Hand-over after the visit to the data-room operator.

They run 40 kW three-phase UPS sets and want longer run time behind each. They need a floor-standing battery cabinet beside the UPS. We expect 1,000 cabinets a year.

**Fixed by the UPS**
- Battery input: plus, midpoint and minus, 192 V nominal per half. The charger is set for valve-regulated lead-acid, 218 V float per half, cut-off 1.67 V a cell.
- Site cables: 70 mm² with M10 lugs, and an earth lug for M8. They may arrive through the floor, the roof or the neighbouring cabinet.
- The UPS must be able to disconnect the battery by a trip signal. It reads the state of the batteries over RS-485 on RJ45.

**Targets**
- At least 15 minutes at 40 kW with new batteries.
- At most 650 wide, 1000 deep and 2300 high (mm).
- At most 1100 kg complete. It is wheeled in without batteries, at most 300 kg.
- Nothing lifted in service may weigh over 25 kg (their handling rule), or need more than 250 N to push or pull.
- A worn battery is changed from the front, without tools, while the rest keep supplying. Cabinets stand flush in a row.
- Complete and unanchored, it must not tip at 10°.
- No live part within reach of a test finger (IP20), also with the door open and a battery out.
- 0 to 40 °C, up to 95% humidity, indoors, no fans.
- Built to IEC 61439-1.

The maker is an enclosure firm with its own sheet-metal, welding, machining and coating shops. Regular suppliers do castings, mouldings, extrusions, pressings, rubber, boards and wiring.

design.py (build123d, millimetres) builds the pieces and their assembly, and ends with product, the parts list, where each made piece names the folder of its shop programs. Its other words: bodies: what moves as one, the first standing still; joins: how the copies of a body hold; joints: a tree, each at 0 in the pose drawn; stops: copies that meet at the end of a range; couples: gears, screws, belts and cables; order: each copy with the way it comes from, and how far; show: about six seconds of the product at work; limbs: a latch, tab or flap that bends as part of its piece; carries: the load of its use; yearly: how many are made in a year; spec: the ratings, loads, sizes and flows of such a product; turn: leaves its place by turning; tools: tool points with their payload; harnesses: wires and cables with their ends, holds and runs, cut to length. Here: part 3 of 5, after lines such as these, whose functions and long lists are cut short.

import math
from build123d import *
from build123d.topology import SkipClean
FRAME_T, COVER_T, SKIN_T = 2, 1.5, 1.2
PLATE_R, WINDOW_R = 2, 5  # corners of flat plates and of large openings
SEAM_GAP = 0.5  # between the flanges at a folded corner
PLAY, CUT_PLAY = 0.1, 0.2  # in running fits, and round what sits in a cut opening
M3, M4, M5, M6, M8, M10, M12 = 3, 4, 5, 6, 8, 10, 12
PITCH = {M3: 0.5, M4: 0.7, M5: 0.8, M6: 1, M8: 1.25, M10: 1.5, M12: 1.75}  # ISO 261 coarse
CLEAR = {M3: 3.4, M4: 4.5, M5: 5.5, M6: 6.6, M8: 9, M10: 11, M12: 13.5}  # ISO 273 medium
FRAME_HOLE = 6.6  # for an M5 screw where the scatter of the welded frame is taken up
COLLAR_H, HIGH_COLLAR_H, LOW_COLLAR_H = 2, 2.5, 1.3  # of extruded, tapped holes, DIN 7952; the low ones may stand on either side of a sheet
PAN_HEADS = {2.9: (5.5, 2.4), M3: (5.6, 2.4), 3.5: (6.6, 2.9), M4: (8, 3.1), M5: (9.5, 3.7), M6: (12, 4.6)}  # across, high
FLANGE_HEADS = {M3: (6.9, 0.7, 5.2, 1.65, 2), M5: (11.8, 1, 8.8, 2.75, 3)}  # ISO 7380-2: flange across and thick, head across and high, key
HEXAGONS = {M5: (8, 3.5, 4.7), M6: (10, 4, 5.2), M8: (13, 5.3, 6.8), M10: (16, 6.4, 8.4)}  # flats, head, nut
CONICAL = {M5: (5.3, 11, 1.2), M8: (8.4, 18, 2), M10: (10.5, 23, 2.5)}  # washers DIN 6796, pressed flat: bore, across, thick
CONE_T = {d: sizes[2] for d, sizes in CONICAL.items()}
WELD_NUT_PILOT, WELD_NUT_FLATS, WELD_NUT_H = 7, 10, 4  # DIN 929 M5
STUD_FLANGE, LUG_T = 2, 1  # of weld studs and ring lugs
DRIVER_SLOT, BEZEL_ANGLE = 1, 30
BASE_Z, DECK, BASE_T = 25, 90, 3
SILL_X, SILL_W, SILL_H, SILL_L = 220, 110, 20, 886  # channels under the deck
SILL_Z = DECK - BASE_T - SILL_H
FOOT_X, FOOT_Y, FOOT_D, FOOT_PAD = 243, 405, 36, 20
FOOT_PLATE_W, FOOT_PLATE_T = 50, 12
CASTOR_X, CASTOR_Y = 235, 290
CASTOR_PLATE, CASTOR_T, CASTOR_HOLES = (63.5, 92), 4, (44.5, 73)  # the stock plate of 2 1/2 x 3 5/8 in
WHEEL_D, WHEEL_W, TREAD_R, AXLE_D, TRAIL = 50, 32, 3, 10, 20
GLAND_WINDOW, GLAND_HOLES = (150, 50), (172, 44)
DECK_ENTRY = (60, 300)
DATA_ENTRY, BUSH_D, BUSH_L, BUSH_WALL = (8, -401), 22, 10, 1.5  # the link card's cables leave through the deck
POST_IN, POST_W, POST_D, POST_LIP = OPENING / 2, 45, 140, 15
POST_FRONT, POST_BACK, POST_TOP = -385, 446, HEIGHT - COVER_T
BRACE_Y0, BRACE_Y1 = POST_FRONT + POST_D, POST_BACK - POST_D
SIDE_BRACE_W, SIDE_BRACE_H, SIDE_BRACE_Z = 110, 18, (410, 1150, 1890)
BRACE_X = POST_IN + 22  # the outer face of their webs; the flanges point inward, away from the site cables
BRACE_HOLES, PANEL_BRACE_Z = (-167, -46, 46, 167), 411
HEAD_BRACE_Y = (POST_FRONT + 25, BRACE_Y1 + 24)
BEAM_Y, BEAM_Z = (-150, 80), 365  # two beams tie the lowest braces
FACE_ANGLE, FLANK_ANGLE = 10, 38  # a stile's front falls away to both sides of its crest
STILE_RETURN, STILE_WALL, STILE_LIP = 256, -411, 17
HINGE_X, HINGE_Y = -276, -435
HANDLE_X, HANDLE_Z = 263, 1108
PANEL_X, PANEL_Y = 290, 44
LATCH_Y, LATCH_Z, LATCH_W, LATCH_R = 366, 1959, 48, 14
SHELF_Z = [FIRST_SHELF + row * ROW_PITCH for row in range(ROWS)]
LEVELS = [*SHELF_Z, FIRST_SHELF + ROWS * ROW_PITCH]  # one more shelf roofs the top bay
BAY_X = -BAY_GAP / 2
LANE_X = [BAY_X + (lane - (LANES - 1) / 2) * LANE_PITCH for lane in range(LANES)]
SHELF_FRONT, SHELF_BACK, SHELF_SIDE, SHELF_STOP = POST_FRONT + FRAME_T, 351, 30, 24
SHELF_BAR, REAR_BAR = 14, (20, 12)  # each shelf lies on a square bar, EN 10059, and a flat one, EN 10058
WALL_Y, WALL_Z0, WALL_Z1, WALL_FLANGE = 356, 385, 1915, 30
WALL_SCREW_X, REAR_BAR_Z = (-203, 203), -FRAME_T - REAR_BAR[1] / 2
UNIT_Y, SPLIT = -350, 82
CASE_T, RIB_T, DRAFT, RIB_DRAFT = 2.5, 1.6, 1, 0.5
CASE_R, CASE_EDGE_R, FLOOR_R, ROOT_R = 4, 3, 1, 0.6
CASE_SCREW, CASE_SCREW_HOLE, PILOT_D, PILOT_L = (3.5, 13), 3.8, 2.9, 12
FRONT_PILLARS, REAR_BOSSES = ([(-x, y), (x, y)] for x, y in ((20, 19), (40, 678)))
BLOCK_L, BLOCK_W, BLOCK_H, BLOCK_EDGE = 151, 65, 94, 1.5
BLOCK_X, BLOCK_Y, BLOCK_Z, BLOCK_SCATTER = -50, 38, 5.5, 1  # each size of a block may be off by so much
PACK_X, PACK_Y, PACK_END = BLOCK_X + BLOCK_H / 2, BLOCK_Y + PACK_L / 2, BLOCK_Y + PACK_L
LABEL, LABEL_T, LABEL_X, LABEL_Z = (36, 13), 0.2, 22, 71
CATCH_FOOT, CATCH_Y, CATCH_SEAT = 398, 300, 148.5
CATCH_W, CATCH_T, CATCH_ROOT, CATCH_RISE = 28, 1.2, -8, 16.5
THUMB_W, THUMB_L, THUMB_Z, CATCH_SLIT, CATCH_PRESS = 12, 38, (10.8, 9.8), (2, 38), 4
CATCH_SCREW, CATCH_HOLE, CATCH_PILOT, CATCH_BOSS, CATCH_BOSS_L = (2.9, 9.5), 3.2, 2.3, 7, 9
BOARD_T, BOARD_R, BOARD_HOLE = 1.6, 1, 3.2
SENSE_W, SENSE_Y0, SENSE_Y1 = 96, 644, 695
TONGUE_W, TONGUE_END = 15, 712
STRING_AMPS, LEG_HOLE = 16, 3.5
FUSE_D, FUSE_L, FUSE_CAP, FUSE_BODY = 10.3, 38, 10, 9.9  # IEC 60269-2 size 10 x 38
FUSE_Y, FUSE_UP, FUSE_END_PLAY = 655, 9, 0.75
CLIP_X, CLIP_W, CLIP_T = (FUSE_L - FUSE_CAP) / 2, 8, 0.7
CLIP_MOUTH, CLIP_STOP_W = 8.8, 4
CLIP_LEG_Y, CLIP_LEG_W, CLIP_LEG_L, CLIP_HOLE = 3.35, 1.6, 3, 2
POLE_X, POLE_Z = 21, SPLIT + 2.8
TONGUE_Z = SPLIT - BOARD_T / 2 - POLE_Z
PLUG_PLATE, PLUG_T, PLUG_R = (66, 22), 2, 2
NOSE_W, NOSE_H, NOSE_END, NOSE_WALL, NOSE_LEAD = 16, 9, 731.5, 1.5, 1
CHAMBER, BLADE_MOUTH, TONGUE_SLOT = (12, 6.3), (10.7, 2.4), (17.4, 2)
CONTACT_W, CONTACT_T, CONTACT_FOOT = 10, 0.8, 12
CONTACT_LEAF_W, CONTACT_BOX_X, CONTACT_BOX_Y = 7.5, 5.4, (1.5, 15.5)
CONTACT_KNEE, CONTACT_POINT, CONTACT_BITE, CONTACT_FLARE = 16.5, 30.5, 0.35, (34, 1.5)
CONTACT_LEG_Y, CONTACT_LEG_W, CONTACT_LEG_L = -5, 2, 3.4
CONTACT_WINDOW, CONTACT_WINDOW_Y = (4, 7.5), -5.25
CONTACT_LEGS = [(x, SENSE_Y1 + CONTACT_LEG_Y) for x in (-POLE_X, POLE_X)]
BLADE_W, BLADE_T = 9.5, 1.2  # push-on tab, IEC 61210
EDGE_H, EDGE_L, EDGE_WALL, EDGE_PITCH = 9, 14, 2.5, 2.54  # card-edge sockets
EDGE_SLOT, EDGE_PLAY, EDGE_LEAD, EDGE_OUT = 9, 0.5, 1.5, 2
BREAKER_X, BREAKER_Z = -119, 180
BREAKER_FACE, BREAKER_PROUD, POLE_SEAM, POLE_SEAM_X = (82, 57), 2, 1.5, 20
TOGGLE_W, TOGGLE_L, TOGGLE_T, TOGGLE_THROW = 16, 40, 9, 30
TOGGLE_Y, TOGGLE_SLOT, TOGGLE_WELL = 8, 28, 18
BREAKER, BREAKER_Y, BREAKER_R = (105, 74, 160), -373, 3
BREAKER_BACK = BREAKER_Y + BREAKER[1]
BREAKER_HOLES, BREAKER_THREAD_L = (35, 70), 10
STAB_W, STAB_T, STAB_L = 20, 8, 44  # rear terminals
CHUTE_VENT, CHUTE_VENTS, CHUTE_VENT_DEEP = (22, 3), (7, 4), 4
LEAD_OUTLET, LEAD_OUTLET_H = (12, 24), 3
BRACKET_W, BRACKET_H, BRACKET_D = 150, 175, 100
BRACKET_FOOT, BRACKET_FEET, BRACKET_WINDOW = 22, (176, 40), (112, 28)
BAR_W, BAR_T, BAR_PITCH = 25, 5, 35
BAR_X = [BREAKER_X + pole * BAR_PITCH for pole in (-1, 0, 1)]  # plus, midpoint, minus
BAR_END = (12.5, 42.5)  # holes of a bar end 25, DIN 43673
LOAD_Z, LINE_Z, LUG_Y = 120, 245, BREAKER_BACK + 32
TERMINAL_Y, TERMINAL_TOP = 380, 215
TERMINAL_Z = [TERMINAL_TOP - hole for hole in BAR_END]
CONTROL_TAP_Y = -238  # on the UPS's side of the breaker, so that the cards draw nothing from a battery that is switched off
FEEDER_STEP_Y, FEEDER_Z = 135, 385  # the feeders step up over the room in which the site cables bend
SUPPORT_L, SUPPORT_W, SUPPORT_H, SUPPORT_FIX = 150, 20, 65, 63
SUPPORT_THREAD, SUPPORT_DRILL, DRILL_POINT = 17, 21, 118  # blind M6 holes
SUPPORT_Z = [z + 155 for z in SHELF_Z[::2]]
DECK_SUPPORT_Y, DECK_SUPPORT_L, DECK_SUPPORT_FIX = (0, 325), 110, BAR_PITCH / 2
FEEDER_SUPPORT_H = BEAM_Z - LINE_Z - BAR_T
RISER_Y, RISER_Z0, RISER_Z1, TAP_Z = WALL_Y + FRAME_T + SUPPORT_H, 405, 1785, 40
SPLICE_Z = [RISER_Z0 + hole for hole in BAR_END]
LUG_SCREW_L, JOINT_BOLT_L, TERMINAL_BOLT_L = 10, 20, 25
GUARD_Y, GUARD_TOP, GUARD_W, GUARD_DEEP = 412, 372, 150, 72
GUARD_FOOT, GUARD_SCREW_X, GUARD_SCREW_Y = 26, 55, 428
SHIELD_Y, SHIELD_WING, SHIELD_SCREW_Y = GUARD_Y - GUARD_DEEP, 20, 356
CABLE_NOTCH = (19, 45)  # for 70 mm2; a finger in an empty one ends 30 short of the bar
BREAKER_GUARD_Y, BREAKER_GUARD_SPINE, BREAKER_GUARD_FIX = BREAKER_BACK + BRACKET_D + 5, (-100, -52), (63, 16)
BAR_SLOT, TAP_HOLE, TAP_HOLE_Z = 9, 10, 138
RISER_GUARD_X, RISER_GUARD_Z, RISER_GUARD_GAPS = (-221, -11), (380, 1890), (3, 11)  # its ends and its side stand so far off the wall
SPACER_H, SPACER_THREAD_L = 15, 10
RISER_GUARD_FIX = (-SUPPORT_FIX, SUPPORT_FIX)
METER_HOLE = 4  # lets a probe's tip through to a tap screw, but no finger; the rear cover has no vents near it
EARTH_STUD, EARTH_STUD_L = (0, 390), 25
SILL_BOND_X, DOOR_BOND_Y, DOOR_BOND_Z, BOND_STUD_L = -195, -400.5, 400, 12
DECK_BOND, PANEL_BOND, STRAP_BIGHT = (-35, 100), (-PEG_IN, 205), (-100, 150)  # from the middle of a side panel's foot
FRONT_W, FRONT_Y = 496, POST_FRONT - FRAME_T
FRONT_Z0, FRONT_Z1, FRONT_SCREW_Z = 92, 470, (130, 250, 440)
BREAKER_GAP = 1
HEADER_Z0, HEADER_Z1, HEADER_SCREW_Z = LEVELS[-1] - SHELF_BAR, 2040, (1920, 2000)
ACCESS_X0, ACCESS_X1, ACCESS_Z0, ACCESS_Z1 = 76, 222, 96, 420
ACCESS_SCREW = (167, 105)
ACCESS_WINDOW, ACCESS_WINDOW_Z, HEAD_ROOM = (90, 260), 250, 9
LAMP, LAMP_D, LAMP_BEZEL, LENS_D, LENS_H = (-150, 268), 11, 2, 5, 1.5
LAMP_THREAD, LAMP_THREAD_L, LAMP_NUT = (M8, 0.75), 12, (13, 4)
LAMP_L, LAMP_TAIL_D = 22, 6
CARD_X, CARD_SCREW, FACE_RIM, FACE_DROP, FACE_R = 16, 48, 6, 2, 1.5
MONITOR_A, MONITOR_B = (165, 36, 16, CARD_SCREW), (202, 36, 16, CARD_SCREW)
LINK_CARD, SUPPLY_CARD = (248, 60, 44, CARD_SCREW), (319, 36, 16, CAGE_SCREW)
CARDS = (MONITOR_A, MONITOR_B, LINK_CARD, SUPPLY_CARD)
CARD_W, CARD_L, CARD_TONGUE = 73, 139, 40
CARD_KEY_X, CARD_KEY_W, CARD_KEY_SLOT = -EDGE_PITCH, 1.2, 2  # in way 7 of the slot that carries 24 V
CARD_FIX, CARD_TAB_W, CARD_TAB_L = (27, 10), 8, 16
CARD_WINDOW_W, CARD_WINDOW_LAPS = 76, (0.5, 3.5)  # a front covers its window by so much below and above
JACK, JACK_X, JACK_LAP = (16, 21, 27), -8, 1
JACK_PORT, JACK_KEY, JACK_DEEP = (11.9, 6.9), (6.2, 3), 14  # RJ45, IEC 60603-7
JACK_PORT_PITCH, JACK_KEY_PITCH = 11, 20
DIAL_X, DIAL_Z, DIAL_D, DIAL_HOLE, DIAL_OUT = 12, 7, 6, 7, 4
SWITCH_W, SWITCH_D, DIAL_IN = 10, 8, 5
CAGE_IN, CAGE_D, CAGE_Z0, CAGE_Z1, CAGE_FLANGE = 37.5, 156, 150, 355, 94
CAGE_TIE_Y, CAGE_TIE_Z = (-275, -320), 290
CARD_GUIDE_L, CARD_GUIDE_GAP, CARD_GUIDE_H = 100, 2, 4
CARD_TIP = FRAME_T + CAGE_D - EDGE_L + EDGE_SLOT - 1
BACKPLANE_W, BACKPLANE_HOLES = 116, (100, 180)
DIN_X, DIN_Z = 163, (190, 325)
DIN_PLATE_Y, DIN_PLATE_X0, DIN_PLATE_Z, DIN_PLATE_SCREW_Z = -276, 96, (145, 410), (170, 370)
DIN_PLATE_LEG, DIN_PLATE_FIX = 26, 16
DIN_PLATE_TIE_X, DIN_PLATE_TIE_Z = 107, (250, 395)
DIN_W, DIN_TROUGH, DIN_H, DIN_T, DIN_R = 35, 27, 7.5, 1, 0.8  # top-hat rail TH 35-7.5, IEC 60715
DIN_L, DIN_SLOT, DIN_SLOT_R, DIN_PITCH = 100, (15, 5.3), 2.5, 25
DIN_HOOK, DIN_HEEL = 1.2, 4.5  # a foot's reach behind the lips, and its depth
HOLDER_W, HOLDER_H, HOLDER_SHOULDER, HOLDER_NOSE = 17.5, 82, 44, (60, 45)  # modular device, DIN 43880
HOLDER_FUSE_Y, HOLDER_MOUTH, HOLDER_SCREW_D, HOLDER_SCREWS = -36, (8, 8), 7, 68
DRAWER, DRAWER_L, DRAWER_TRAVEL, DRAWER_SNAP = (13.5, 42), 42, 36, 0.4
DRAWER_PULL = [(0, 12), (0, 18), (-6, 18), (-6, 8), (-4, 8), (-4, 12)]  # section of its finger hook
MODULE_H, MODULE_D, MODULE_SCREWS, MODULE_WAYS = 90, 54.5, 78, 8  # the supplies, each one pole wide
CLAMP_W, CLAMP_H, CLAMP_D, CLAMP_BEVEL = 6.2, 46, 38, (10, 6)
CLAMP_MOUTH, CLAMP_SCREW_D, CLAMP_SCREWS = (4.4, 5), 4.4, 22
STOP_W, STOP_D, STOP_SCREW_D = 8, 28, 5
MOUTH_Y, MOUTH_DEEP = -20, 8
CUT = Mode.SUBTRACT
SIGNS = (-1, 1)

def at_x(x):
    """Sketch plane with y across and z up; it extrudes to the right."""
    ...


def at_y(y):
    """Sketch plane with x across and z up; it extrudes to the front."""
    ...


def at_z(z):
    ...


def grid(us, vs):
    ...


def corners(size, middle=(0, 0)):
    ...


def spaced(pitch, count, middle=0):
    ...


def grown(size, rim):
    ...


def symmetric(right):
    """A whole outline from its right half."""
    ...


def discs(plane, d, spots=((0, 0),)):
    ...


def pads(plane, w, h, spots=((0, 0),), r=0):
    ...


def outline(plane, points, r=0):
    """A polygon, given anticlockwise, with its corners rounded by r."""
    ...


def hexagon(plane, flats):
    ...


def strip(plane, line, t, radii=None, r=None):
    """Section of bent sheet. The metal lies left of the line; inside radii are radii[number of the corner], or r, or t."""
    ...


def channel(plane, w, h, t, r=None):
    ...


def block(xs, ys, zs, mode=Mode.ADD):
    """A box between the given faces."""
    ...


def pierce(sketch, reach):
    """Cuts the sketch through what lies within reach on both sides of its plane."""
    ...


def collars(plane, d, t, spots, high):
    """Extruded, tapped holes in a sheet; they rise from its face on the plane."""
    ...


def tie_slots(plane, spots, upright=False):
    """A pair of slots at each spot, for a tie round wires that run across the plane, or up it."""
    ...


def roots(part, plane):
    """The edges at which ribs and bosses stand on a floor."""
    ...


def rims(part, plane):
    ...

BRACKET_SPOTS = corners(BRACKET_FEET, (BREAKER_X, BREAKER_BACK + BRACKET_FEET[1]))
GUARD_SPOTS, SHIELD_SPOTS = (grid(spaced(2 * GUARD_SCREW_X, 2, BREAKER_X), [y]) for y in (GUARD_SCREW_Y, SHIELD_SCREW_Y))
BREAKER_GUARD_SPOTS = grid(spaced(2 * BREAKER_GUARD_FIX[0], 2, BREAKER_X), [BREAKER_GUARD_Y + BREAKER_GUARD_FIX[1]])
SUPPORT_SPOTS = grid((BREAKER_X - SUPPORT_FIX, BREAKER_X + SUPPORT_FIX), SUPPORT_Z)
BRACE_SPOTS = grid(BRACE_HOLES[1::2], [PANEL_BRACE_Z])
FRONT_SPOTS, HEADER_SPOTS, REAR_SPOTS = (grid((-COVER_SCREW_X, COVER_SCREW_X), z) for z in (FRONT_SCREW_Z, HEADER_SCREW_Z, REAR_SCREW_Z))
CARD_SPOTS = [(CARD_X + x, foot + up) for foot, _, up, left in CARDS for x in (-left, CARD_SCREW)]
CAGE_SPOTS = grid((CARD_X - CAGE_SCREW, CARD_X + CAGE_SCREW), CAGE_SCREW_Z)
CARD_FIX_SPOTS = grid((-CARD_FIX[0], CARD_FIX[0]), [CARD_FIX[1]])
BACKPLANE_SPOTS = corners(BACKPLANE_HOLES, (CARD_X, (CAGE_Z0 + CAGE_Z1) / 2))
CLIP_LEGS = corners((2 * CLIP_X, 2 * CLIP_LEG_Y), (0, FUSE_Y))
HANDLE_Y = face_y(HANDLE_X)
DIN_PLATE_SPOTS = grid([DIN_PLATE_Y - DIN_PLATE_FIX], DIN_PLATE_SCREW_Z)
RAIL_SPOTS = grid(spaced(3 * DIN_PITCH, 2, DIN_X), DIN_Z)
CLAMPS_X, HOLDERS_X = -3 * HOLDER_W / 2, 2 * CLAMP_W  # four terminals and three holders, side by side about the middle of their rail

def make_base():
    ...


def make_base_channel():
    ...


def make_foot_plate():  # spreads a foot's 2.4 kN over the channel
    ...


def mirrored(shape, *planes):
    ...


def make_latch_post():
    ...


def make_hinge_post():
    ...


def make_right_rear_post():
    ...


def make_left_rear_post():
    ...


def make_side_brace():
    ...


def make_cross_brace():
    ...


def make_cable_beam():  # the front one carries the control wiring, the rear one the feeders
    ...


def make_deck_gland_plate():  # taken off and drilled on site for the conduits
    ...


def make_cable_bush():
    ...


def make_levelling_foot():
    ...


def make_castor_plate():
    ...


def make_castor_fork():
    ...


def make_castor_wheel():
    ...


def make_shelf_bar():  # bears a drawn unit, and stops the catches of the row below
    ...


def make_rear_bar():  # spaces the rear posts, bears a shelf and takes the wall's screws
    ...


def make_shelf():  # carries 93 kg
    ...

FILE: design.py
def make_unit_label():
    with BuildPart() as part:
        extrude(pads(at_y(0), *LABEL, r=PLATE_R), LABEL_T)
    return part.part


def make_safety_catch():  # rides under the shelf bar on the way in; its two prongs butt against the bar until the thumb tongue is pressed
    t, tip, (knee, end), (slit_w, slit_l) = CATCH_T, CATCH_Y - CATCH_FOOT, THUMB_Z, CATCH_SLIT
    foot, run = [(CATCH_ROOT, 0), (-CATCH_ROOT, 0)], CATCH_ROOT - tip
    leaf = Plane((0, tip, CATCH_RISE), (1, 0, 0), (0, CATCH_RISE, run))
    with BuildPart() as part:
        extrude(strip(at_x(0), [(tip, CATCH_RISE), *foot], t, r=4 * t), CATCH_W / 2, both=True)
        pierce(pads(leaf, THUMB_W, 2 * slit_l), 2 * t)
        extrude(strip(at_x(0), [(tip - THUMB_L, end), (CATCH_ROOT - run * knee / CATCH_RISE, knee), *foot], t, r=4 * t), THUMB_W / 2, both=True)
        pierce(pads(leaf, slit_w, 2 * slit_l, grid(spaced(THUMB_W + slit_w, 2), [0]), ROOT_R), 2 * t)
        pierce(discs(at_z(0), CATCH_HOLE), t)
    return part.part


def make_sense_board():  # carries fuse, isolated current and voltage sensing, the thermistor's lead and the signal fingers
    half, tongue, end = SENSE_W / 2, TONGUE_W / 2, SENSE_Y1 - SENSE_Y0
    with BuildPart() as part:
        extrude(outline(at_z(0), symmetric([(half, 0), (half, end), (tongue, end), (tongue, TONGUE_END - SENSE_Y0)]), BOARD_R), BOARD_T)
        for d, spots in ((CASE_SCREW_HOLE, REAR_BOSSES), (LEG_HOLE, CONTACT_LEGS), (CLIP_HOLE, CLIP_LEGS)):
            pierce(discs(at_z(0), d, [(x, y - SENSE_Y0) for x, y in spots]), BOARD_T)
    return part.part


def make_cartridge_fuse():
    with BuildPart() as part:
        extrude(discs(at_x(0), FUSE_BODY), FUSE_L / 2, both=True)
        for s in SIGNS:
            extrude(discs(at_x(s * FUSE_L / 2), FUSE_D), -s * FUSE_CAP)
    return part.part


def make_fuse_clip():  # about the middle of its cap, with the end stop toward +x
    t, stop, leg = CLIP_T, FUSE_CAP / 2 + FUSE_END_PLAY, CLIP_LEG_Y + CLIP_T / 2
    along, tab = (-CLIP_W / 2, CLIP_W / 2), (-CLIP_STOP_W / 2, CLIP_STOP_W / 2)
    with BuildPart() as part:
        extrude(discs(at_x(0), FUSE_D + 2 * t), CLIP_W / 2, both=True)
        block(along, (-leg, leg), (-FUSE_UP, 0))
        pierce(discs(at_x(0), FUSE_D), CLIP_W / 2)
        block(along, (t - leg, leg - t), (t - FUSE_UP, 0), CUT)
        block(along, (-CLIP_MOUTH / 2, CLIP_MOUTH / 2), (0, FUSE_D), CUT)
        block((0, stop + t), tab, (-FUSE_UP, t - FUSE_UP))
        block((stop, stop + t), tab, (-FUSE_UP, 0))
        extrude(pads(at_z(-FUSE_UP), CLIP_LEG_W, t, grid([0], (-CLIP_LEG_Y, CLIP_LEG_Y))), -CLIP_LEG_L)
    return part.part


def make_unit_contact():  # two short leaves on a folded box; they close on each other when free, and press on the blade with 12 N
    t, inside, heel, edge = CONTACT_T, POLE_Z - SPLIT - CONTACT_T, CONTACT_LEG_Y - CONTACT_T, -CONTACT_W / 2
    leaf, (box_front, box_back) = [(CONTACT_KNEE, inside), (CONTACT_POINT, BLADE_T / 2 - CONTACT_BITE), CONTACT_FLARE], CONTACT_BOX_Y
    fold = [(edge, inside), (CONTACT_BOX_X - t, inside), (CONTACT_BOX_X - t, -inside), (edge, -inside)]
    with BuildPart() as part:
        block((edge, -edge), (-CONTACT_FOOT, 0), (-inside - t, -inside))
        extrude(strip(at_x(edge), [*((y, -z) for y, z in leaf[::-1]), (0, -inside)], t, r=2 * t), CONTACT_LEAF_W)
        extrude(strip(at_y(box_back), fold, t, r=2 * t), box_back - box_front)
        extrude(strip(at_x(edge), [(box_front, inside), *leaf], t, r=2 * t), CONTACT_LEAF_W)
        # A leg, lanced from the foot, passes through the board and takes the plugging force
        pierce(pads(at_z(-inside), *CONTACT_WINDOW, [(0, CONTACT_WINDOW_Y)]), t)
        extrude(strip(at_x(0), [(0, -inside), (heel, -inside), (heel, -inside - CONTACT_LEG_L)], t, r=2 * t), CONTACT_LEG_W / 2, both=True)
    return part.part


def make_unit_plug():  # shrouds the live contacts
    poles, end = grid((-POLE_X, POLE_X), [0]), NOSE_END - SENSE_Y1
    with BuildPart() as part:
        extrude(pads(at_y(0), *PLUG_PLATE, r=PLUG_R), -PLUG_T)
        extrude(pads(at_y(PLUG_T), NOSE_W, NOSE_H, poles), PLUG_T - end, taper=RIB_DRAFT)
        fillet(roots(part, at_y(PLUG_T)), ROOT_R)
        chamfer(part.edges().group_by(Axis.Y)[-1], NOSE_LEAD)
        extrude(pads(at_y(0), *CHAMBER, poles), NOSE_WALL - end, taper=RIB_DRAFT, mode=CUT)
        fillet(rims(part, at_y(end - NOSE_WALL)), ROOT_R)
        pierce(pads(at_y(end), *BLADE_MOUTH, poles), NOSE_WALL + ROOT_R)
        pierce(pads(at_y(0), *TONGUE_SLOT, [(0, TONGUE_Z)]), PLUG_T)
    return part.part


# Breaker, bars and terminals

def make_breaker():
    w, d, h = BREAKER
    poles, face, slot = spaced(BAR_PITCH, 3), FRONT_Y - BREAKER_Y - BREAKER_PROUD, TOGGLE_W / 2 + PLAY
    with BuildPart() as part:
        extrude(pads(at_y(0), w, h, r=BREAKER_R), -d)
        extrude(pads(at_y(0), *BREAKER_FACE, r=PLATE_R), -face)
        block((-slot, slot), (face, TOGGLE_WELL), (-TOGGLE_SLOT / 2, TOGGLE_SLOT / 2), CUT)
        pierce(pads(at_y(face), POLE_SEAM, BREAKER_FACE[1], grid((-POLE_SEAM_X, POLE_SEAM_X), [0])), BREAKER_PROUD / 2)
        # Rear terminals and fixing holes
        for z in (LOAD_Z - BREAKER_Z, LINE_Z - BREAKER_Z):
            extrude(pads(at_y(d), STAB_W, STAB_T, grid(poles, [z - STAB_T / 2])), -STAB_L)
            pierce(discs(at_z(z), M8, grid(poles, [LUG_Y - BREAKER_Y])), STAB_T)
        pierce(discs(at_y(d), M5, corners(BREAKER_HOLES)), BREAKER_THREAD_L)
        # Vents of the arc chutes, and the outlet for the leads of shunt trip and auxiliary contact
        pierce(pads(at_z(h / 2), *CHUTE_VENT, grid(poles, spaced(*CHUTE_VENTS, d / 2))), CHUTE_VENT_DEEP)
        extrude(pads(at_x(w / 2), *LEAD_OUTLET, [(d / 2, 0)], PLATE_R), LEAD_OUTLET_H)
    return part.part


def make_breaker_toggle():
    with BuildPart() as part:
        extrude(pads(at_x(0), TOGGLE_L, TOGGLE_T, [(-TOGGLE_L / 2, 0)], PLATE_R), TOGGLE_W / 2, both=True)
        extrude(discs(at_x(0), 2 * TOGGLE_Y), TOGGLE_W / 2, both=True)
    return part.part


def make_breaker_bracket():
    t, half = FRAME_T, BRACKET_W / 2
    with BuildPart() as part:
        extrude(strip(at_y(BRACKET_D), [(half - t, BRACKET_FOOT), (half - t, 0), (half + BRACKET_FOOT, 0)], t), BRACKET_D - 4 * t)
        mirror(about=Plane.YZ)
        extrude(channel(at_z(3 * t), BRACKET_W, BRACKET_D, t), BRACKET_H - 3 * t)
        pierce(pads(at_y(0), *BRACKET_WINDOW, [(0, z - STAB_T / 2 - DECK) for z in (LOAD_Z, LINE_Z)], BREAKER_R), t)
        pierce(discs(at_y(0), CLEAR[M5], corners(BREAKER_HOLES, (0, BREAKER_Z - DECK))), t)
        pierce(discs(at_z(0), CLEAR[M5], [(x - BREAKER_X, y - BREAKER_BACK) for x, y in BRACKET_SPOTS]), t)
    return part.part


def make_riser_bar():
    with BuildPart() as part:
        extrude(pads(at_z(0), BAR_W, BAR_T, [(0, BAR_T / 2)]), RISER_Z1 - RISER_Z0)
        for d, heights in ((CLEAR[M8], SPLICE_Z), (CLEAR[M6], SUPPORT_Z), (M5, [z + TAP_Z for z in SHELF_Z])):
            pierce(discs(at_y(0), d, [(0, z - RISER_Z0) for z in heights]), BAR_T)
    return part.part


def feeder_line():
    """The feeder's underside, from the breaker's upper terminal."""
    bends = [(FEEDER_STEP_Y, LINE_Z), (FEEDER_STEP_Y, FEEDER_Z), (RISER_Y, FEEDER_Z), (RISER_Y, RISER_Z0 + sum(BAR_END))]
    return [(-BAR_W / 2, 0), *((y - LUG_Y, z - LINE_Z) for y, z in bends)]


def terminal_line():
    """The terminal bar's underside, from the breaker's lower terminal."""
    return [(-BAR_W / 2, 0), (TERMINAL_Y - LUG_Y, 0), (TERMINAL_Y - LUG_Y, TERMINAL_TOP - LOAD_Z)]


def make_feeder_bar():
    with BuildPart() as part:
        extrude(strip(at_x(0), feeder_line(), BAR_T), BAR_W / 2, both=True)
        for d, y in ((CLEAR[M8], LUG_Y), (CLEAR[M6], BEAM_Y[1])):
            pierce(discs(at_z(0), d, [(0, y - LUG_Y)]), BAR_T)
        pierce(discs(at_y(RISER_Y - LUG_Y), CLEAR[M8], [(0, z - LINE_Z) for z in SPLICE_Z]), BAR_T)
    return part.part


def make_terminal_bar():  # the lugs of the site cables stand upright on its end
    with BuildPart() as part:
        extrude(strip(at_x(0), terminal_line(), BAR_T), BAR_W / 2, both=True)
        pierce(discs(at_z(0), CLEAR[M8]), BAR_T)
        pierce(discs(at_z(0), M5, [(0, CONTROL_TAP_Y - LUG_Y)]), BAR_T)
        pierce(discs(at_z(0), CLEAR[M6], [(0, y - LUG_Y) for y in DECK_SUPPORT_Y]), BAR_T)
        pierce(discs(at_y(TERMINAL_Y - LUG_Y), CLEAR[M10], [(0, z - LOAD_Z) for z in TERMINAL_Z]), BAR_T)
    return part.part


def support_holes(high, fix, guard):
    """Mouths of the tapped holes, each looking out: two for the frame below, and above three for the bars and those of a guard."""
    return [Plane((s * fix, 0, 0), (1, 0, 0), (0, 0, -1)) for s in SIGNS] + [Plane((x, 0, high)) for x in (*spaced(BAR_PITCH, 3), *guard)]


def bar_support(length, high, fix, guard=()):
    major, core = M6 / 2, (M6 - PITCH[M6]) / 2
    tip = SUPPORT_DRILL + core / math.tan(math.radians(DRILL_POINT / 2))
    with BuildPart() as hole:
        revolve(outline(at_y(0), [(0, 0), (0, -tip), (core, -SUPPORT_DRILL), (core, -SUPPORT_THREAD), (major, -SUPPORT_THREAD), (major, 0)]), Axis.Z)
    with BuildPart() as part:
        extrude(pads(at_z(0), length, SUPPORT_W), high)
        with Locations(*support_holes(high, fix, guard)):
            add(hole.part, mode=CUT)
    return part.part


def make_riser_support():
    return bar_support(SUPPORT_L, SUPPORT_H, SUPPORT_FIX, RISER_GUARD_FIX)


def make_deck_support():
    return bar_support(DECK_SUPPORT_L, LOAD_Z - DECK, DECK_SUPPORT_FIX)


def make_feeder_support():
    return bar_support(DECK_SUPPORT_L, FEEDER_SUPPORT_H, DECK_SUPPORT_FIX)


def make_riser_guard():  # with the wall and the left post it boxes in the risers, which stay live when the breaker is open
    t, (left, right), (foot, top) = FRAME_T, (x - BREAKER_X for x in RISER_GUARD_X), (z - RISER_Z0 for z in RISER_GUARD_Z)
    ends, side = (gap - SUPPORT_H - SPACER_H for gap in RISER_GUARD_GAPS)
    with BuildPart() as part:
        extrude(strip(at_x(left), [(ends, top), (0, top), (0, foot), (ends, foot)], t), right - left - 2 * t)
        extrude(strip(at_z(foot + 2 * t), [(left, 0), (right, 0), (right, side)], t), top - foot - 4 * t)
        pierce(discs(at_y(0), CLEAR[M8], [(x - BREAKER_X, z - RISER_Z0) for x, z in SUPPORT_SPOTS]), t)  # wide, for the sheet's growth with heat
        pierce(discs(at_y(0), METER_HOLE, [(x - BREAKER_X, SHELF_Z[0] + TAP_Z - RISER_Z0) for x in BAR_X]), t)
    return part.part


def make_guard_spacer():
    with BuildPart() as part:
        extrude(hexagon(at_z(0), HEXAGONS[M6][0]), SPACER_H)
        extrude(discs(at_z(0), M6), -SPACER_THREAD_L)
        pierce(discs(at_z(SPACER_H), M6), SPACER_THREAD_L)
    return part.part


def make_breaker_guard():  # shuts the bracket over the breaker's joints and the control taps; it slides over the bars from the left
    t, (left, spine), right = FRAME_T, BREAKER_GUARD_SPINE, BRACKET_W / 2
    with BuildPart() as part:
        extrude(strip(at_x(left), [(BREAKER_BACK - BREAKER_GUARD_Y, BRACKET_H), (0, BRACKET_H), (0, 0), (GUARD_FOOT, 0)], t), right - left)
        pierce(pads(at_y(0), 2 * (right - spine), BAR_SLOT, [(right, z + BAR_T / 2 - DECK) for z in (LOAD_Z, LINE_Z)], PLATE_R), t)
        pierce(discs(at_y(0), TAP_HOLE, grid(spaced(BAR_PITCH, 3), [TAP_HOLE_Z - DECK])), t)
        pierce(discs(at_z(0), CLEAR[M5], [(x - BREAKER_X, y - BREAKER_GUARD_Y) for x, y in BREAKER_GUARD_SPOTS]), t)
    return part.part


def make_terminal_guard():  # a hood over the terminals and their lugs
    t, half, top = FRAME_T, GUARD_W / 2, GUARD_TOP - DECK
    with BuildPart() as part:
        extrude(strip(at_x(0), [(-GUARD_DEEP, top), (0, top), (0, 0), (GUARD_FOOT, 0)], t), half - 3 * t, both=True)
        extrude(strip(at_z(3 * t), [(half, -GUARD_DEEP), (half, t), (-half, t), (-half, -GUARD_DEEP)], t), top - 5 * t)
        pierce(discs(at_z(0), CLEAR[M5], [(x - BREAKER_X, y - GUARD_Y) for x, y in GUARD_SPOTS]), t)
    return part.part


def make_terminal_shield():  # shuts the hood's front; the bars pass through its slot, the site cables through its notches
    t, wide, top = FRAME_T, GUARD_W - 2 * (FRAME_T + SEAM_GAP), GUARD_TOP - DECK - SEAM_GAP
    with BuildPart() as part:
        extrude(strip(at_x(0), [(0, top), (0, 0), (GUARD_FOOT, 0)], t), wide / 2 - 3 * t, both=True)
        extrude(channel(at_z(3 * t), wide, SHIELD_WING, t), top - 3 * t)
        pierce(pads(at_y(0), 3 * BAR_PITCH, BAR_SLOT, [(0, LOAD_Z + BAR_T / 2 - DECK)], PLATE_R), t)
        pierce(pads(at_y(0), CABLE_NOTCH[0], 2 * CABLE_NOTCH[1], grid(spaced(BAR_PITCH, 3), [top]), WINDOW_R), t)
        pierce(discs(at_z(0), CLEAR[M5], [(x - BREAKER_X, y - SHIELD_Y) for x, y in SHIELD_SPOTS]), t)
    return part.part


# Control fuses, supplies and trip terminals; what clips on a rail has the front of the rail's lips on y = 0

def make_rail_plate():
    t, (z0, z1) = FRAME_T, DIN_PLATE_Z
    face = Plane((-POST_IN, 0, -z0), (1, 0, 0), (0, -1, 0))
    with BuildPart() as part:
        extrude(strip(at_z(0), [(0, -DIN_PLATE_LEG), (0, t), (DIN_PLATE_X0 - POST_IN, t)], t), z1 - z0)
        collars(at_x(-t), M5, t, [(y - DIN_PLATE_Y, z - z0) for y, z in DIN_PLATE_SPOTS], -LOW_COLLAR_H)
        collars(face.offset(-t), M5, t, RAIL_SPOTS, -COLLAR_H)
        tie_slots(face, grid([DIN_PLATE_TIE_X], DIN_PLATE_TIE_Z))
    return part.part


def make_din_rail():
    lip, trough = DIN_W / 2, DIN_TROUGH / 2 - DIN_T
    with BuildPart() as part:
        line = [(0, lip), (0, trough), (DIN_H - DIN_T, trough), (DIN_H - DIN_T, -trough), (0, -trough), (0, -lip)]
        extrude(strip(at_x(0), line, DIN_T, r=DIN_R), DIN_L / 2, both=True)
        pierce(pads(at_y(DIN_H), *DIN_SLOT, grid(spaced(DIN_PITCH, DIN_L // DIN_PITCH), [0]), DIN_SLOT_R), DIN_T)
    return part.part


def rail_device(width, front):
    """A housing on a DIN foot; front is the upper half of its outline."""
    hook, recess, slot = DIN_W / 2 - DIN_HOOK, DIN_W / 2 + PLAY, DIN_T + PLAY
    upper = [(0, recess), (slot, recess), (slot, hook), (2 * DIN_T, hook), (DIN_HEEL, recess + DIN_T / 2), (DIN_HEEL, front[0][1]), *front]
    with BuildPart() as part:
        extrude(outline(at_x(0), upper + [(y, -z) for y, z in upper[::-1]]), width / 2, both=True)
    return part.part

def make_fuse_holder():
    (nose, nose_h), top = HOLDER_NOSE, HOLDER_H / 2
    with BuildPart() as part:
        add(rail_device(HOLDER_W, [(-HOLDER_SHOULDER, top), (-HOLDER_SHOULDER, nose_h / 2), (-nose, nose_h / 2)]))
        pierce(pads(at_y(-nose), *grown(DRAWER, PLAY)), DRAWER_L)
        pierce(discs(at_y(-HOLDER_SHOULDER), HOLDER_SCREW_D, grid([0], spaced(HOLDER_SCREWS, 2))), MOUTH_DEEP)
        for s in SIGNS:
            pierce(pads(at_z(s * top), *HOLDER_MOUTH, [(0, MOUTH_Y)]), MOUTH_DEEP)
    return part.part


def make_fuse_drawer():  # takes its fuse from the side when it is drawn
    nose = HOLDER_NOSE[0]
    with BuildPart() as part:
        extrude(pads(at_y(-nose), *DRAWER), -DRAWER_L)
        extrude(outline(at_x(0), [(y - nose, z) for y, z in DRAWER_PULL]), DRAWER[0] / 2, both=True)
        pierce(discs(at_z(0), FUSE_D, [(0, HOLDER_FUSE_Y)]), FUSE_L / 2)
        pierce(pads(at_z(0), HOLDER_W, FUSE_D - 2 * DRAWER_SNAP, [(HOLDER_W / 2, HOLDER_FUSE_Y)]), FUSE_L / 2)
    return part.part


def make_control_supply():  # inlet below, outlet above, both finger-safe
    top, nose, ways = MODULE_H / 2, HOLDER_NOSE[1] / 2, spaced(MODULE_WAYS, 2)
    with BuildPart() as part:
        add(rail_device(HOLDER_W, [(-HOLDER_SHOULDER, top), (-HOLDER_SHOULDER, nose), (-MODULE_D, nose)]))
        pierce(discs(at_y(-HOLDER_SHOULDER), CLAMP_SCREW_D, grid(ways, spaced(MODULE_SCREWS, 2))), MOUTH_DEEP)
        for s in SIGNS:
            pierce(pads(at_z(s * top), *CLAMP_MOUTH, grid(ways, [MOUTH_Y])), MOUTH_DEEP)
    return part.part


def make_trip_terminal():
    with BuildPart() as part:
        add(rail_device(CLAMP_W, [(CLAMP_BEVEL[0] - CLAMP_D, CLAMP_H / 2), (-CLAMP_D, CLAMP_H / 2 - CLAMP_BEVEL[1])]))
        pierce(discs(at_y(-CLAMP_D), CLAMP_SCREW_D, grid([0], spaced(CLAMP_SCREWS, 2))), MOUTH_DEEP)
        for s in SIGNS:
            pierce(pads(at_z(s * CLAMP_H / 2), *CLAMP_MOUTH, [(0, MOUTH_Y)]), MOUTH_DEEP)
    return part.part


def make_rail_stop():
    with BuildPart() as part:
        add(rail_device(STOP_W, [(CLAMP_BEVEL[0] - STOP_D, CLAMP_H / 2), (-STOP_D, CLAMP_H / 2 - CLAMP_BEVEL[1])]))
        pierce(discs(at_y(-STOP_D), STOP_SCREW_D), MOUTH_DEEP)
    return part.part


# Fronts and cards

def make_control_panel():
    t, face = FRAME_T, Plane((0, 0, -FRONT_Z0), (1, 0, 0), (0, -1, 0))
    with BuildPart() as part:
        extrude(pads(face, FRONT_W, FRONT_Z1 - FRONT_Z0, [(0, (FRONT_Z0 + FRONT_Z1) / 2)], PLATE_R), t)
        pierce(pads(face, *grown(BREAKER_FACE, BREAKER_GAP), [(BREAKER_X, BREAKER_Z)], PLATE_R), t)
        pierce(discs(face, LAMP_THREAD[0] + CUT_PLAY, [LAMP]), t)
        pierce(discs(face, CLEAR[M3], CARD_SPOTS + CAGE_SPOTS), t)
        pierce(discs(face, FRAME_HOLE, FRONT_SPOTS + BRACE_SPOTS), t)
        pierce(discs(face, WELD_NUT_PILOT, [ACCESS_SCREW]), t)
        # The windows behind access cover and cards
        pierce(pads(face, *ACCESS_WINDOW, [(DIN_X, ACCESS_WINDOW_Z)], WINDOW_R), t)
        for foot, high, _, _ in CARDS:
            sill, window = foot - FACE_DROP + CARD_WINDOW_LAPS[0], high - sum(CARD_WINDOW_LAPS)
            pierce(pads(face, CARD_WINDOW_W, window, [(CARD_X, sill + window / 2)]), t)
    return part.part


def make_access_cover():
    face = Plane((-ACCESS_X0, 0, -ACCESS_Z0), (1, 0, 0), (0, -1, 0))
    wide, high = ACCESS_X1 - ACCESS_X0, ACCESS_Z1 - ACCESS_Z0
    with BuildPart() as part:
        extrude(pads(at_y(0), wide, high, [(wide / 2, high / 2)], PLATE_R), COVER_T)
        pierce(discs(face, FRAME_HOLE, [ACCESS_SCREW, BRACE_SPOTS[1]]), COVER_T)
        pierce(discs(face, HEAD_ROOM, CAGE_SPOTS[1::2]), COVER_T)
    return part.part


def make_header_panel():
    high = HEADER_Z1 - HEADER_Z0
    with BuildPart() as part:
        extrude(pads(at_y(0), FRONT_W, high, [(0, high / 2)], PLATE_R), FRAME_T)
        pierce(discs(at_y(0), FRAME_HOLE, [(x, z - HEADER_Z0) for x, z in HEADER_SPOTS]), FRAME_T)
    return part.part


def cage_cheek(side):
    """The right wall of the card cage, with the tapped holes of the given side."""
    t, lip = COVER_T, CARD_GUIDE_H
    with BuildPart() as part:
        extrude(strip(at_z(0), [(BACKPLANE_W / 2, CAGE_D), (CAGE_IN, CAGE_D), (CAGE_IN, 0), (CAGE_FLANGE, 0)], t), CAGE_Z1 - CAGE_Z0)
        collars(at_y(t), M3, t, [(abs(x - CARD_X), z - CAGE_Z0) for x, z in CARD_SPOTS + CAGE_SPOTS if (x - CARD_X) * side > 0], -LOW_COLLAR_H)
        collars(at_y(CAGE_D - t), M3, t, [(x - CARD_X, z - CAGE_Z0) for x, z in BACKPLANE_SPOTS[1::2]], LOW_COLLAR_H)
        tie_slots(at_x(CAGE_IN), [(y - POST_FRONT, CAGE_TIE_Z - CAGE_Z0) for y in CAGE_TIE_Y])
        # Two lips guide each card
        boards, off, slot = [card[0] + t + BOARD_T / 2 - CAGE_Z0 for card in CARDS], (CARD_GUIDE_GAP + t) / 2, lip + t / 2
        pierce(pads(at_x(CAGE_IN), CARD_GUIDE_L, slot, [(CAGE_D / 2, z + s * (off + slot / 2)) for s, z in grid(SIGNS, boards)]), t)
        extrude(pads(at_x(CAGE_IN - lip), CARD_GUIDE_L, t, [(CAGE_D / 2, z + s * off) for s, z in grid(SIGNS, boards)]), lip + t)
    return part.part


def make_right_cage_cheek():
    return cage_cheek(1)


def make_left_cage_cheek():
    return mirrored(cage_cheek(-1), Plane.YZ)


def card_front(card):
    """A face plate with two tabs that carry the board."""
    t, (_, high, up, left) = COVER_T, card
    with BuildPart() as part:
        extrude(pads(at_y(0), left + CARD_SCREW + 2 * FACE_RIM, high, [((CARD_SCREW - left) / 2, high / 2 - FACE_DROP)], FACE_R), t)
        pierce(pads(at_y(0), CARD_TAB_W + 2 * t, 6 * t, grid((-CARD_FIX[0], CARD_FIX[0]), [0])), t)
        for s in SIGNS:
            extrude(strip(at_x(s * CARD_FIX[0]), [(-t, 4 * t), (-t, 0), (CARD_TAB_L, 0)], t), CARD_TAB_W / 2, both=True)
        pierce(discs(at_z(0), M3, CARD_FIX_SPOTS), t)
        pierce(discs(at_y(0), CLEAR[M3], grid((-left, CARD_SCREW), [up])), t)
    return part.part


def make_monitor_front():
    return card_front(MONITOR_A)


def make_supply_front():
    return card_front(SUPPLY_CARD)


def make_link_front():
    with BuildPart() as part:
        add(card_front(LINK_CARD))
        pierce(pads(at_y(0), *grown(JACK[::2], -JACK_LAP), [(JACK_X, COVER_T + BOARD_T + JACK[2] / 2)]), COVER_T)
        pierce(discs(at_y(0), DIAL_HOLE, [(DIAL_X, COVER_T + BOARD_T + DIAL_Z)]), COVER_T)
    return part.part


def card_board():
    half, tongue = CARD_W / 2, CARD_TONGUE / 2
    with BuildPart() as part:
        extrude(outline(at_z(0), symmetric([(half, FRAME_T), (half, CARD_L), (tongue, CARD_L), (tongue, CARD_TIP)]), BOARD_R), BOARD_T)
        pierce(discs(at_z(0), BOARD_HOLE, CARD_FIX_SPOTS), BOARD_T)
    return part.part


def make_monitor_board():  # reads four strings
    return card_board()


def make_link_board():  # address and data bus to the UPS
    return card_board()


def make_supply_board():  # logic supply and driver of the trip coil
    with BuildPart() as part:
        add(card_board())
        pierce(pads(at_z(0), CARD_KEY_SLOT, 2 * EDGE_SLOT, [(CARD_KEY_X, CARD_TIP)], ROOT_R), BOARD_T)
    return part.part


def make_backplane():
    with BuildPart() as part:
        extrude(pads(at_z(0), BACKPLANE_W, CAGE_Z1 - CAGE_Z0, r=PLATE_R), BOARD_T)
        pierce(discs(at_z(0), BOARD_HOLE, corners(BACKPLANE_HOLES)), BOARD_T)
    return part.part


def make_data_jack():  # two RJ45 ports, IEC 60603-7
    w, d, h = JACK
    with BuildPart() as part:
        block((-w / 2, w / 2), (0, d), (0, h))
        pierce(pads(at_y(0), *JACK_PORT, grid([0], spaced(JACK_PORT_PITCH, 2, h / 2))), JACK_DEEP)
        pierce(pads(at_y(0), *JACK_KEY, grid([0], spaced(JACK_KEY_PITCH, 2, h / 2))), JACK_DEEP)
    return part.part


def make_address_switch():
    with BuildPart() as part:
        block((-SWITCH_W / 2, SWITCH_W / 2), (FRAME_T, FRAME_T + SWITCH_D), (-DIAL_Z, SWITCH_W / 2))
        pierce(discs(at_y(FRAME_T), DIAL_D + PLAY), DIAL_IN)
    return part.part


def make_address_dial():
    with BuildPart() as part:
        extrude(discs(at_y(-DIAL_OUT), DIAL_D), -DIAL_OUT - FRAME_T - DIAL_IN)
        pierce(pads(at_y(-DIAL_OUT), DRIVER_SLOT, DIAL_D), DRIVER_SLOT)
    return part.part


def make_status_lamp():
    with BuildPart() as part:
        extrude(discs(at_z(0), LAMP_D), LAMP_BEZEL, taper=BEZEL_ANGLE)
        extrude(discs(at_z(LAMP_BEZEL), LENS_D), LENS_H, taper=BEZEL_ANGLE)
        extrude(discs(at_z(0), LAMP_THREAD[0]), -LAMP_THREAD_L)
        extrude(discs(at_z(0), LAMP_TAIL_D), -LAMP_L)
    return part.part


# Fasteners

def pan_screw(d, length):
    across, high = PAN_HEADS[d]
    head = [(across / 2, 0), (across / 2, high / 2), (0.3 * across, high), (0, high)]
    with BuildPart() as part:
        revolve(outline(at_y(0), [(0, -length), (d / 2, -length), (d / 2, 0), *head]), Axis.Z)
        for size in ((across / 2, d / 5), (d / 5, across / 2)):
            pierce(pads(at_z(high), *size), high / 2)
    return part.part


def earthing_screw(d, length):
    """A button head whose serrated flange cuts through the coat; its thread runs in bare metal."""
    flange, rim, across, high, key = FLANGE_HEADS[d]
    head = [(flange / 2, 0), (flange / 2, rim), (across / 2, rim), (0.3 * across, high), (0, high)]
    with BuildPart() as part:
        revolve(outline(at_y(0), [(0, -length), (d / 2, -length), (d / 2, 0), *head]), Axis.Z)
        pierce(hexagon(at_z(high), key), high - rim)
    return part.part


def hex_bolt(d, length):
    with BuildPart() as part:
        extrude(hexagon(at_z(0), HEXAGONS[d][0]), HEXAGONS[d][1])
        extrude(discs(at_z(0), d), -length)
    return part.part


def washer_screw(d, length):
    """A hexagon screw with a captive conical washer."""
    _, across, t = CONICAL[d]
    with BuildPart() as part:
        extrude(discs(at_z(0), across), t)
        with Locations((0, 0, t)):
            add(hex_bolt(d, length))
    return part.part


def thumb_screw(d, length, across, high):
    with BuildPart() as part:
        extrude(discs(at_z(0), across), high)
        chamfer(part.edges().sort_by(Axis.Z)[-1], high / 10)
        extrude(discs(at_z(0), d), -length)
        pierce(pads(at_z(high), across, DRIVER_SLOT), DRIVER_SLOT)
    return part.part


def nut(d, flats=None, high=None):
    with BuildPart() as part:
        extrude(hexagon(at_z(0), flats or HEXAGONS[d][0]), high or HEXAGONS[d][2])
        Hole(d / 2)
    return part.part


def washer(bore, across, t):
    with BuildPart() as part:
        extrude(discs(at_z(0), across), t)
        Hole(bore / 2)
    return part.part


def weld_stud(d, length):
    with BuildPart() as part:
        extrude(discs(at_z(0), 2 * d), STUD_FLANGE)
        extrude(discs(at_z(0), d), length)
    return part.part


# Places

UP, DOWN, AHEAD, ASTERN, RIGHT, LEFT = (0, 0, 1), (0, 0, -1), (0, -1, 0), (0, 1, 0), (1, 0, 0), (-1, 0, 0)
TURNS = {UP: (0, 0, 0), DOWN: (180, 0, 0), AHEAD: (90, 0, 0), ASTERN: (-90, 0, 0), RIGHT: (0, 90, 0), LEFT: (0, -90, 0)}


def facing(way, x, y, z):
    """A place whose z axis points that way."""
    return Location((x, y, z), TURNS[way])


def copies(piece, places, carriers=(Location(),)):
    """The piece at each place on each carrier."""
    return [carrier * place * piece for carrier in carriers for place in places]


def on_front(y, spots):
    return [facing(AHEAD, x, y, z) for x, z in spots]


def on_back(y, spots):
    return [facing(ASTERN, x, y, z) for x, z in spots]


def on_top(z, spots):
    return [Pos(x, y, z) for x, y in spots]


def in_posts(way, spots):
    return [facing(way, way[0] * (POST_IN + FRAME_T), y, z) for y, z in spots]


def on_rail(k, xs):
    return [DIN_RAILS[k] * Pos(x, 0, 0) for x in xs]


def on_cards(cards):
    return [Pos(CARD_X, FRONT_Y, card[0]) for card in cards]


FEET, CASTORS = corners((2 * FOOT_X, 2 * FOOT_Y)), corners((2 * CASTOR_X, 2 * CASTOR_Y))
SHELVES = [Pos(0, 0, z) for z in LEVELS]
UNITS = [Pos(x, UNIT_Y, z) for x, z in grid(LANE_X, SHELF_Z)]
SOCKETS = [Pos(x, WALL_Y, z + POLE_Z) for x, z in grid(LANE_X, SHELF_Z)]
BLOCKS = [Pos(BLOCK_X, y, z) for z, y in grid(spaced(BLOCK_W, 2, BLOCK_Z + BLOCK_W), spaced(BLOCK_L, 4, PACK_Y))]
PANELS = [Location((PANEL_X, PANEL_Y, 0)), Location((-PANEL_X, PANEL_Y, 0), (0, 0, 180))]
LATCHES = [Pos(0, s * LATCH_Y, LATCH_Z) for s in SIGNS]
PIVOT = Pos(HINGE_X, HINGE_Y, 0)
HANDLE = Location((HANDLE_X, HANDLE_Y, HANDLE_Z), (0, 0, FACE_ANGLE))
BAR_JOINTS = [Pos(x, LUG_Y, z + BAR_T) for x, z in grid(BAR_X, (LOAD_Z, LINE_Z))] + on_back(RISER_Y + BAR_T, grid(BAR_X, SPLICE_Z))
TERMINALS = on_back(TERMINAL_Y, grid(BAR_X, TERMINAL_Z))
TAPS = [facing(ASTERN, x, RISER_Y + BAR_T + lugs * LUG_T, TAP_Z) for x, lugs in zip(BAR_X, (1, 2, 1))]
DIN_RAILS = [Pos(DIN_X, DIN_PLATE_Y - DIN_H, z) for z in DIN_Z]
CLAMPS, HOLDERS = on_rail(0, spaced(CLAMP_W, 4, CLAMPS_X)), on_rail(0, spaced(HOLDER_W, 3, HOLDERS_X))
MODULES, EARTH_CLAMP = on_rail(1, spaced(HOLDER_W, 2, HOLDERS_X)), DIN_RAILS[1] * Pos(HOLDERS_X - HOLDER_W - CLAMP_W / 2, 0, 0)
RAIL_STOPS = on_rail(0, spaced(4 * CLAMP_W + 3 * HOLDER_W + STOP_W, 2)) + on_rail(1, [HOLDERS_X + HOLDER_W + STOP_W / 2])
# Studs for the earth straps: on the deck, the side panels' lower flanges and the lip of the hinge stile
BONDS = [panel * stud for panel, stud in grid(PANELS, (Pos(*DECK_BOND, DECK), Pos(*PANEL_BOND, DECK + SKIN_T)))]
BONDS += [facing(RIGHT, -STILE_RETURN, DOOR_BOND_Y, DOOR_BOND_Z), Pos(SILL_BOND_X, DOOR_BOND_Y, DECK)]
CARD_TOP, CAGE_BACK = COVER_T + BOARD_T, POST_FRONT + CAGE_D
CARD_MOUTH = Pos(0, CAGE_BACK - EDGE_L - FRONT_Y, COVER_T + BOARD_T / 2)

if __name__ == "__main__":
    m3, m5, m6 = pan_screw(M3, 6), pan_screw(M5, 8), hex_bolt(M6, 16)
    earthing_m3, earthing_m5, bar_bolt = earthing_screw(M3, 6), earthing_screw(M5, 8), hex_bolt(M6, 20)
    case_screw, lug_screw, weld_nut = pan_screw(*CASE_SCREW), washer_screw(M5, LUG_SCREW_L), nut(M5, WELD_NUT_FLATS, WELD_NUT_H)
    assembly = Compound(children=[
        Location((0, 0, DECK)) * make_base(),  # Base-1
        *copies(make_base_channel(), [Location((-SILL_X, 0, SILL_Z), (0, 0, 180)), Pos(SILL_X, 0, SILL_Z)]),  # Base channel
        *copies(make_foot_plate(), on_top(SILL_Z - FOOT_PLATE_T, FEET)),  # Foot plate
        *copies(make_levelling_foot(), on_top(0, FEET)),  # Levelling foot
        *copies(make_castor_plate(), on_top(0, CASTORS)),  # Castor plate
        *copies(make_castor_fork(), on_top(0, CASTORS)),  # Castor fork
        *copies(make_castor_wheel(), [Pos(0, TRAIL, WHEEL_D / 2)], on_top(0, CASTORS)),  # Castor wheel
        *copies(hex_bolt(M6, 10), [facing(DOWN, x, y, SILL_Z - CASTOR_T) for x, y in corners(CASTOR_HOLES)], on_top(0, CASTORS)),  # Castor bolt
        Location((-POST_IN, POST_FRONT, DECK)) * make_hinge_post(),  # Hinge post-1
        Location((POST_IN, POST_FRONT, DECK)) * make_latch_post(),  # Latch post-1
        Location((-POST_IN, POST_BACK, DECK)) * make_left_rear_post(),  # Left rear post-1
        Location((POST_IN, POST_BACK, DECK)) * make_right_rear_post(),  # Right rear post-1
        *copies(make_side_brace(), [facing(way, -way[0] * BRACE_X, (BRACE_Y0 + BRACE_Y1) / 2, z) for way, z in grid((LEFT, RIGHT), SIDE_BRACE_Z)]),  # Side brace
        *copies(make_cross_brace(), [facing(ASTERN, 0, POST_FRONT, PANEL_BRACE_Z), *(facing(DOWN, 0, y, POST_TOP) for y in HEAD_BRACE_Y)]),  # Cross brace
        *copies(make_cable_beam(), on_top(BEAM_Z, grid([0], BEAM_Y))),  # Cable beam
        Location((*DECK_ENTRY, DECK)) * make_deck_gland_plate(),  # Deck gland plate-1
        *copies(m5, on_top(DECK + FRAME_T, corners(GLAND_HOLES, DECK_ENTRY))),  # Deck plate screw
        Location((*DATA_ENTRY, DECK)) * make_cable_bush(),  # Cable bush-1
        Location((*EARTH_STUD, DECK)) * weld_stud(M8, EARTH_STUD_L),  # Earth stud-1
        Location((*EARTH_STUD, DECK + STUD_FLANGE)) * washer(*CONICAL[M8]),  # Earth washer-1
        Location((*EARTH_STUD, DECK + STUD_FLANGE + CONE_T[M8])) * nut(M8),  # Earth nut-1
        *copies(weld_stud(M6, BOND_STUD_L), BONDS),  # Bonding stud
        *copies(nut(M6), [Pos(0, 0, STUD_FLANGE + LUG_T)], BONDS),  # Bonding nut

        *copies(make_shelf_bar(), [Pos(0, SHELF_FRONT + SHELF_BAR / 2, -FRAME_T - SHELF_BAR / 2)], SHELVES),  # Shelf bar
        *copies(make_rear_bar(), [Pos(0, WALL_Y, REAR_BAR_Z)], SHELVES),  # Rear bar
        *copies(make_shelf(), [Pos(BAY_X, 0, 0)], SHELVES),  # Shelf
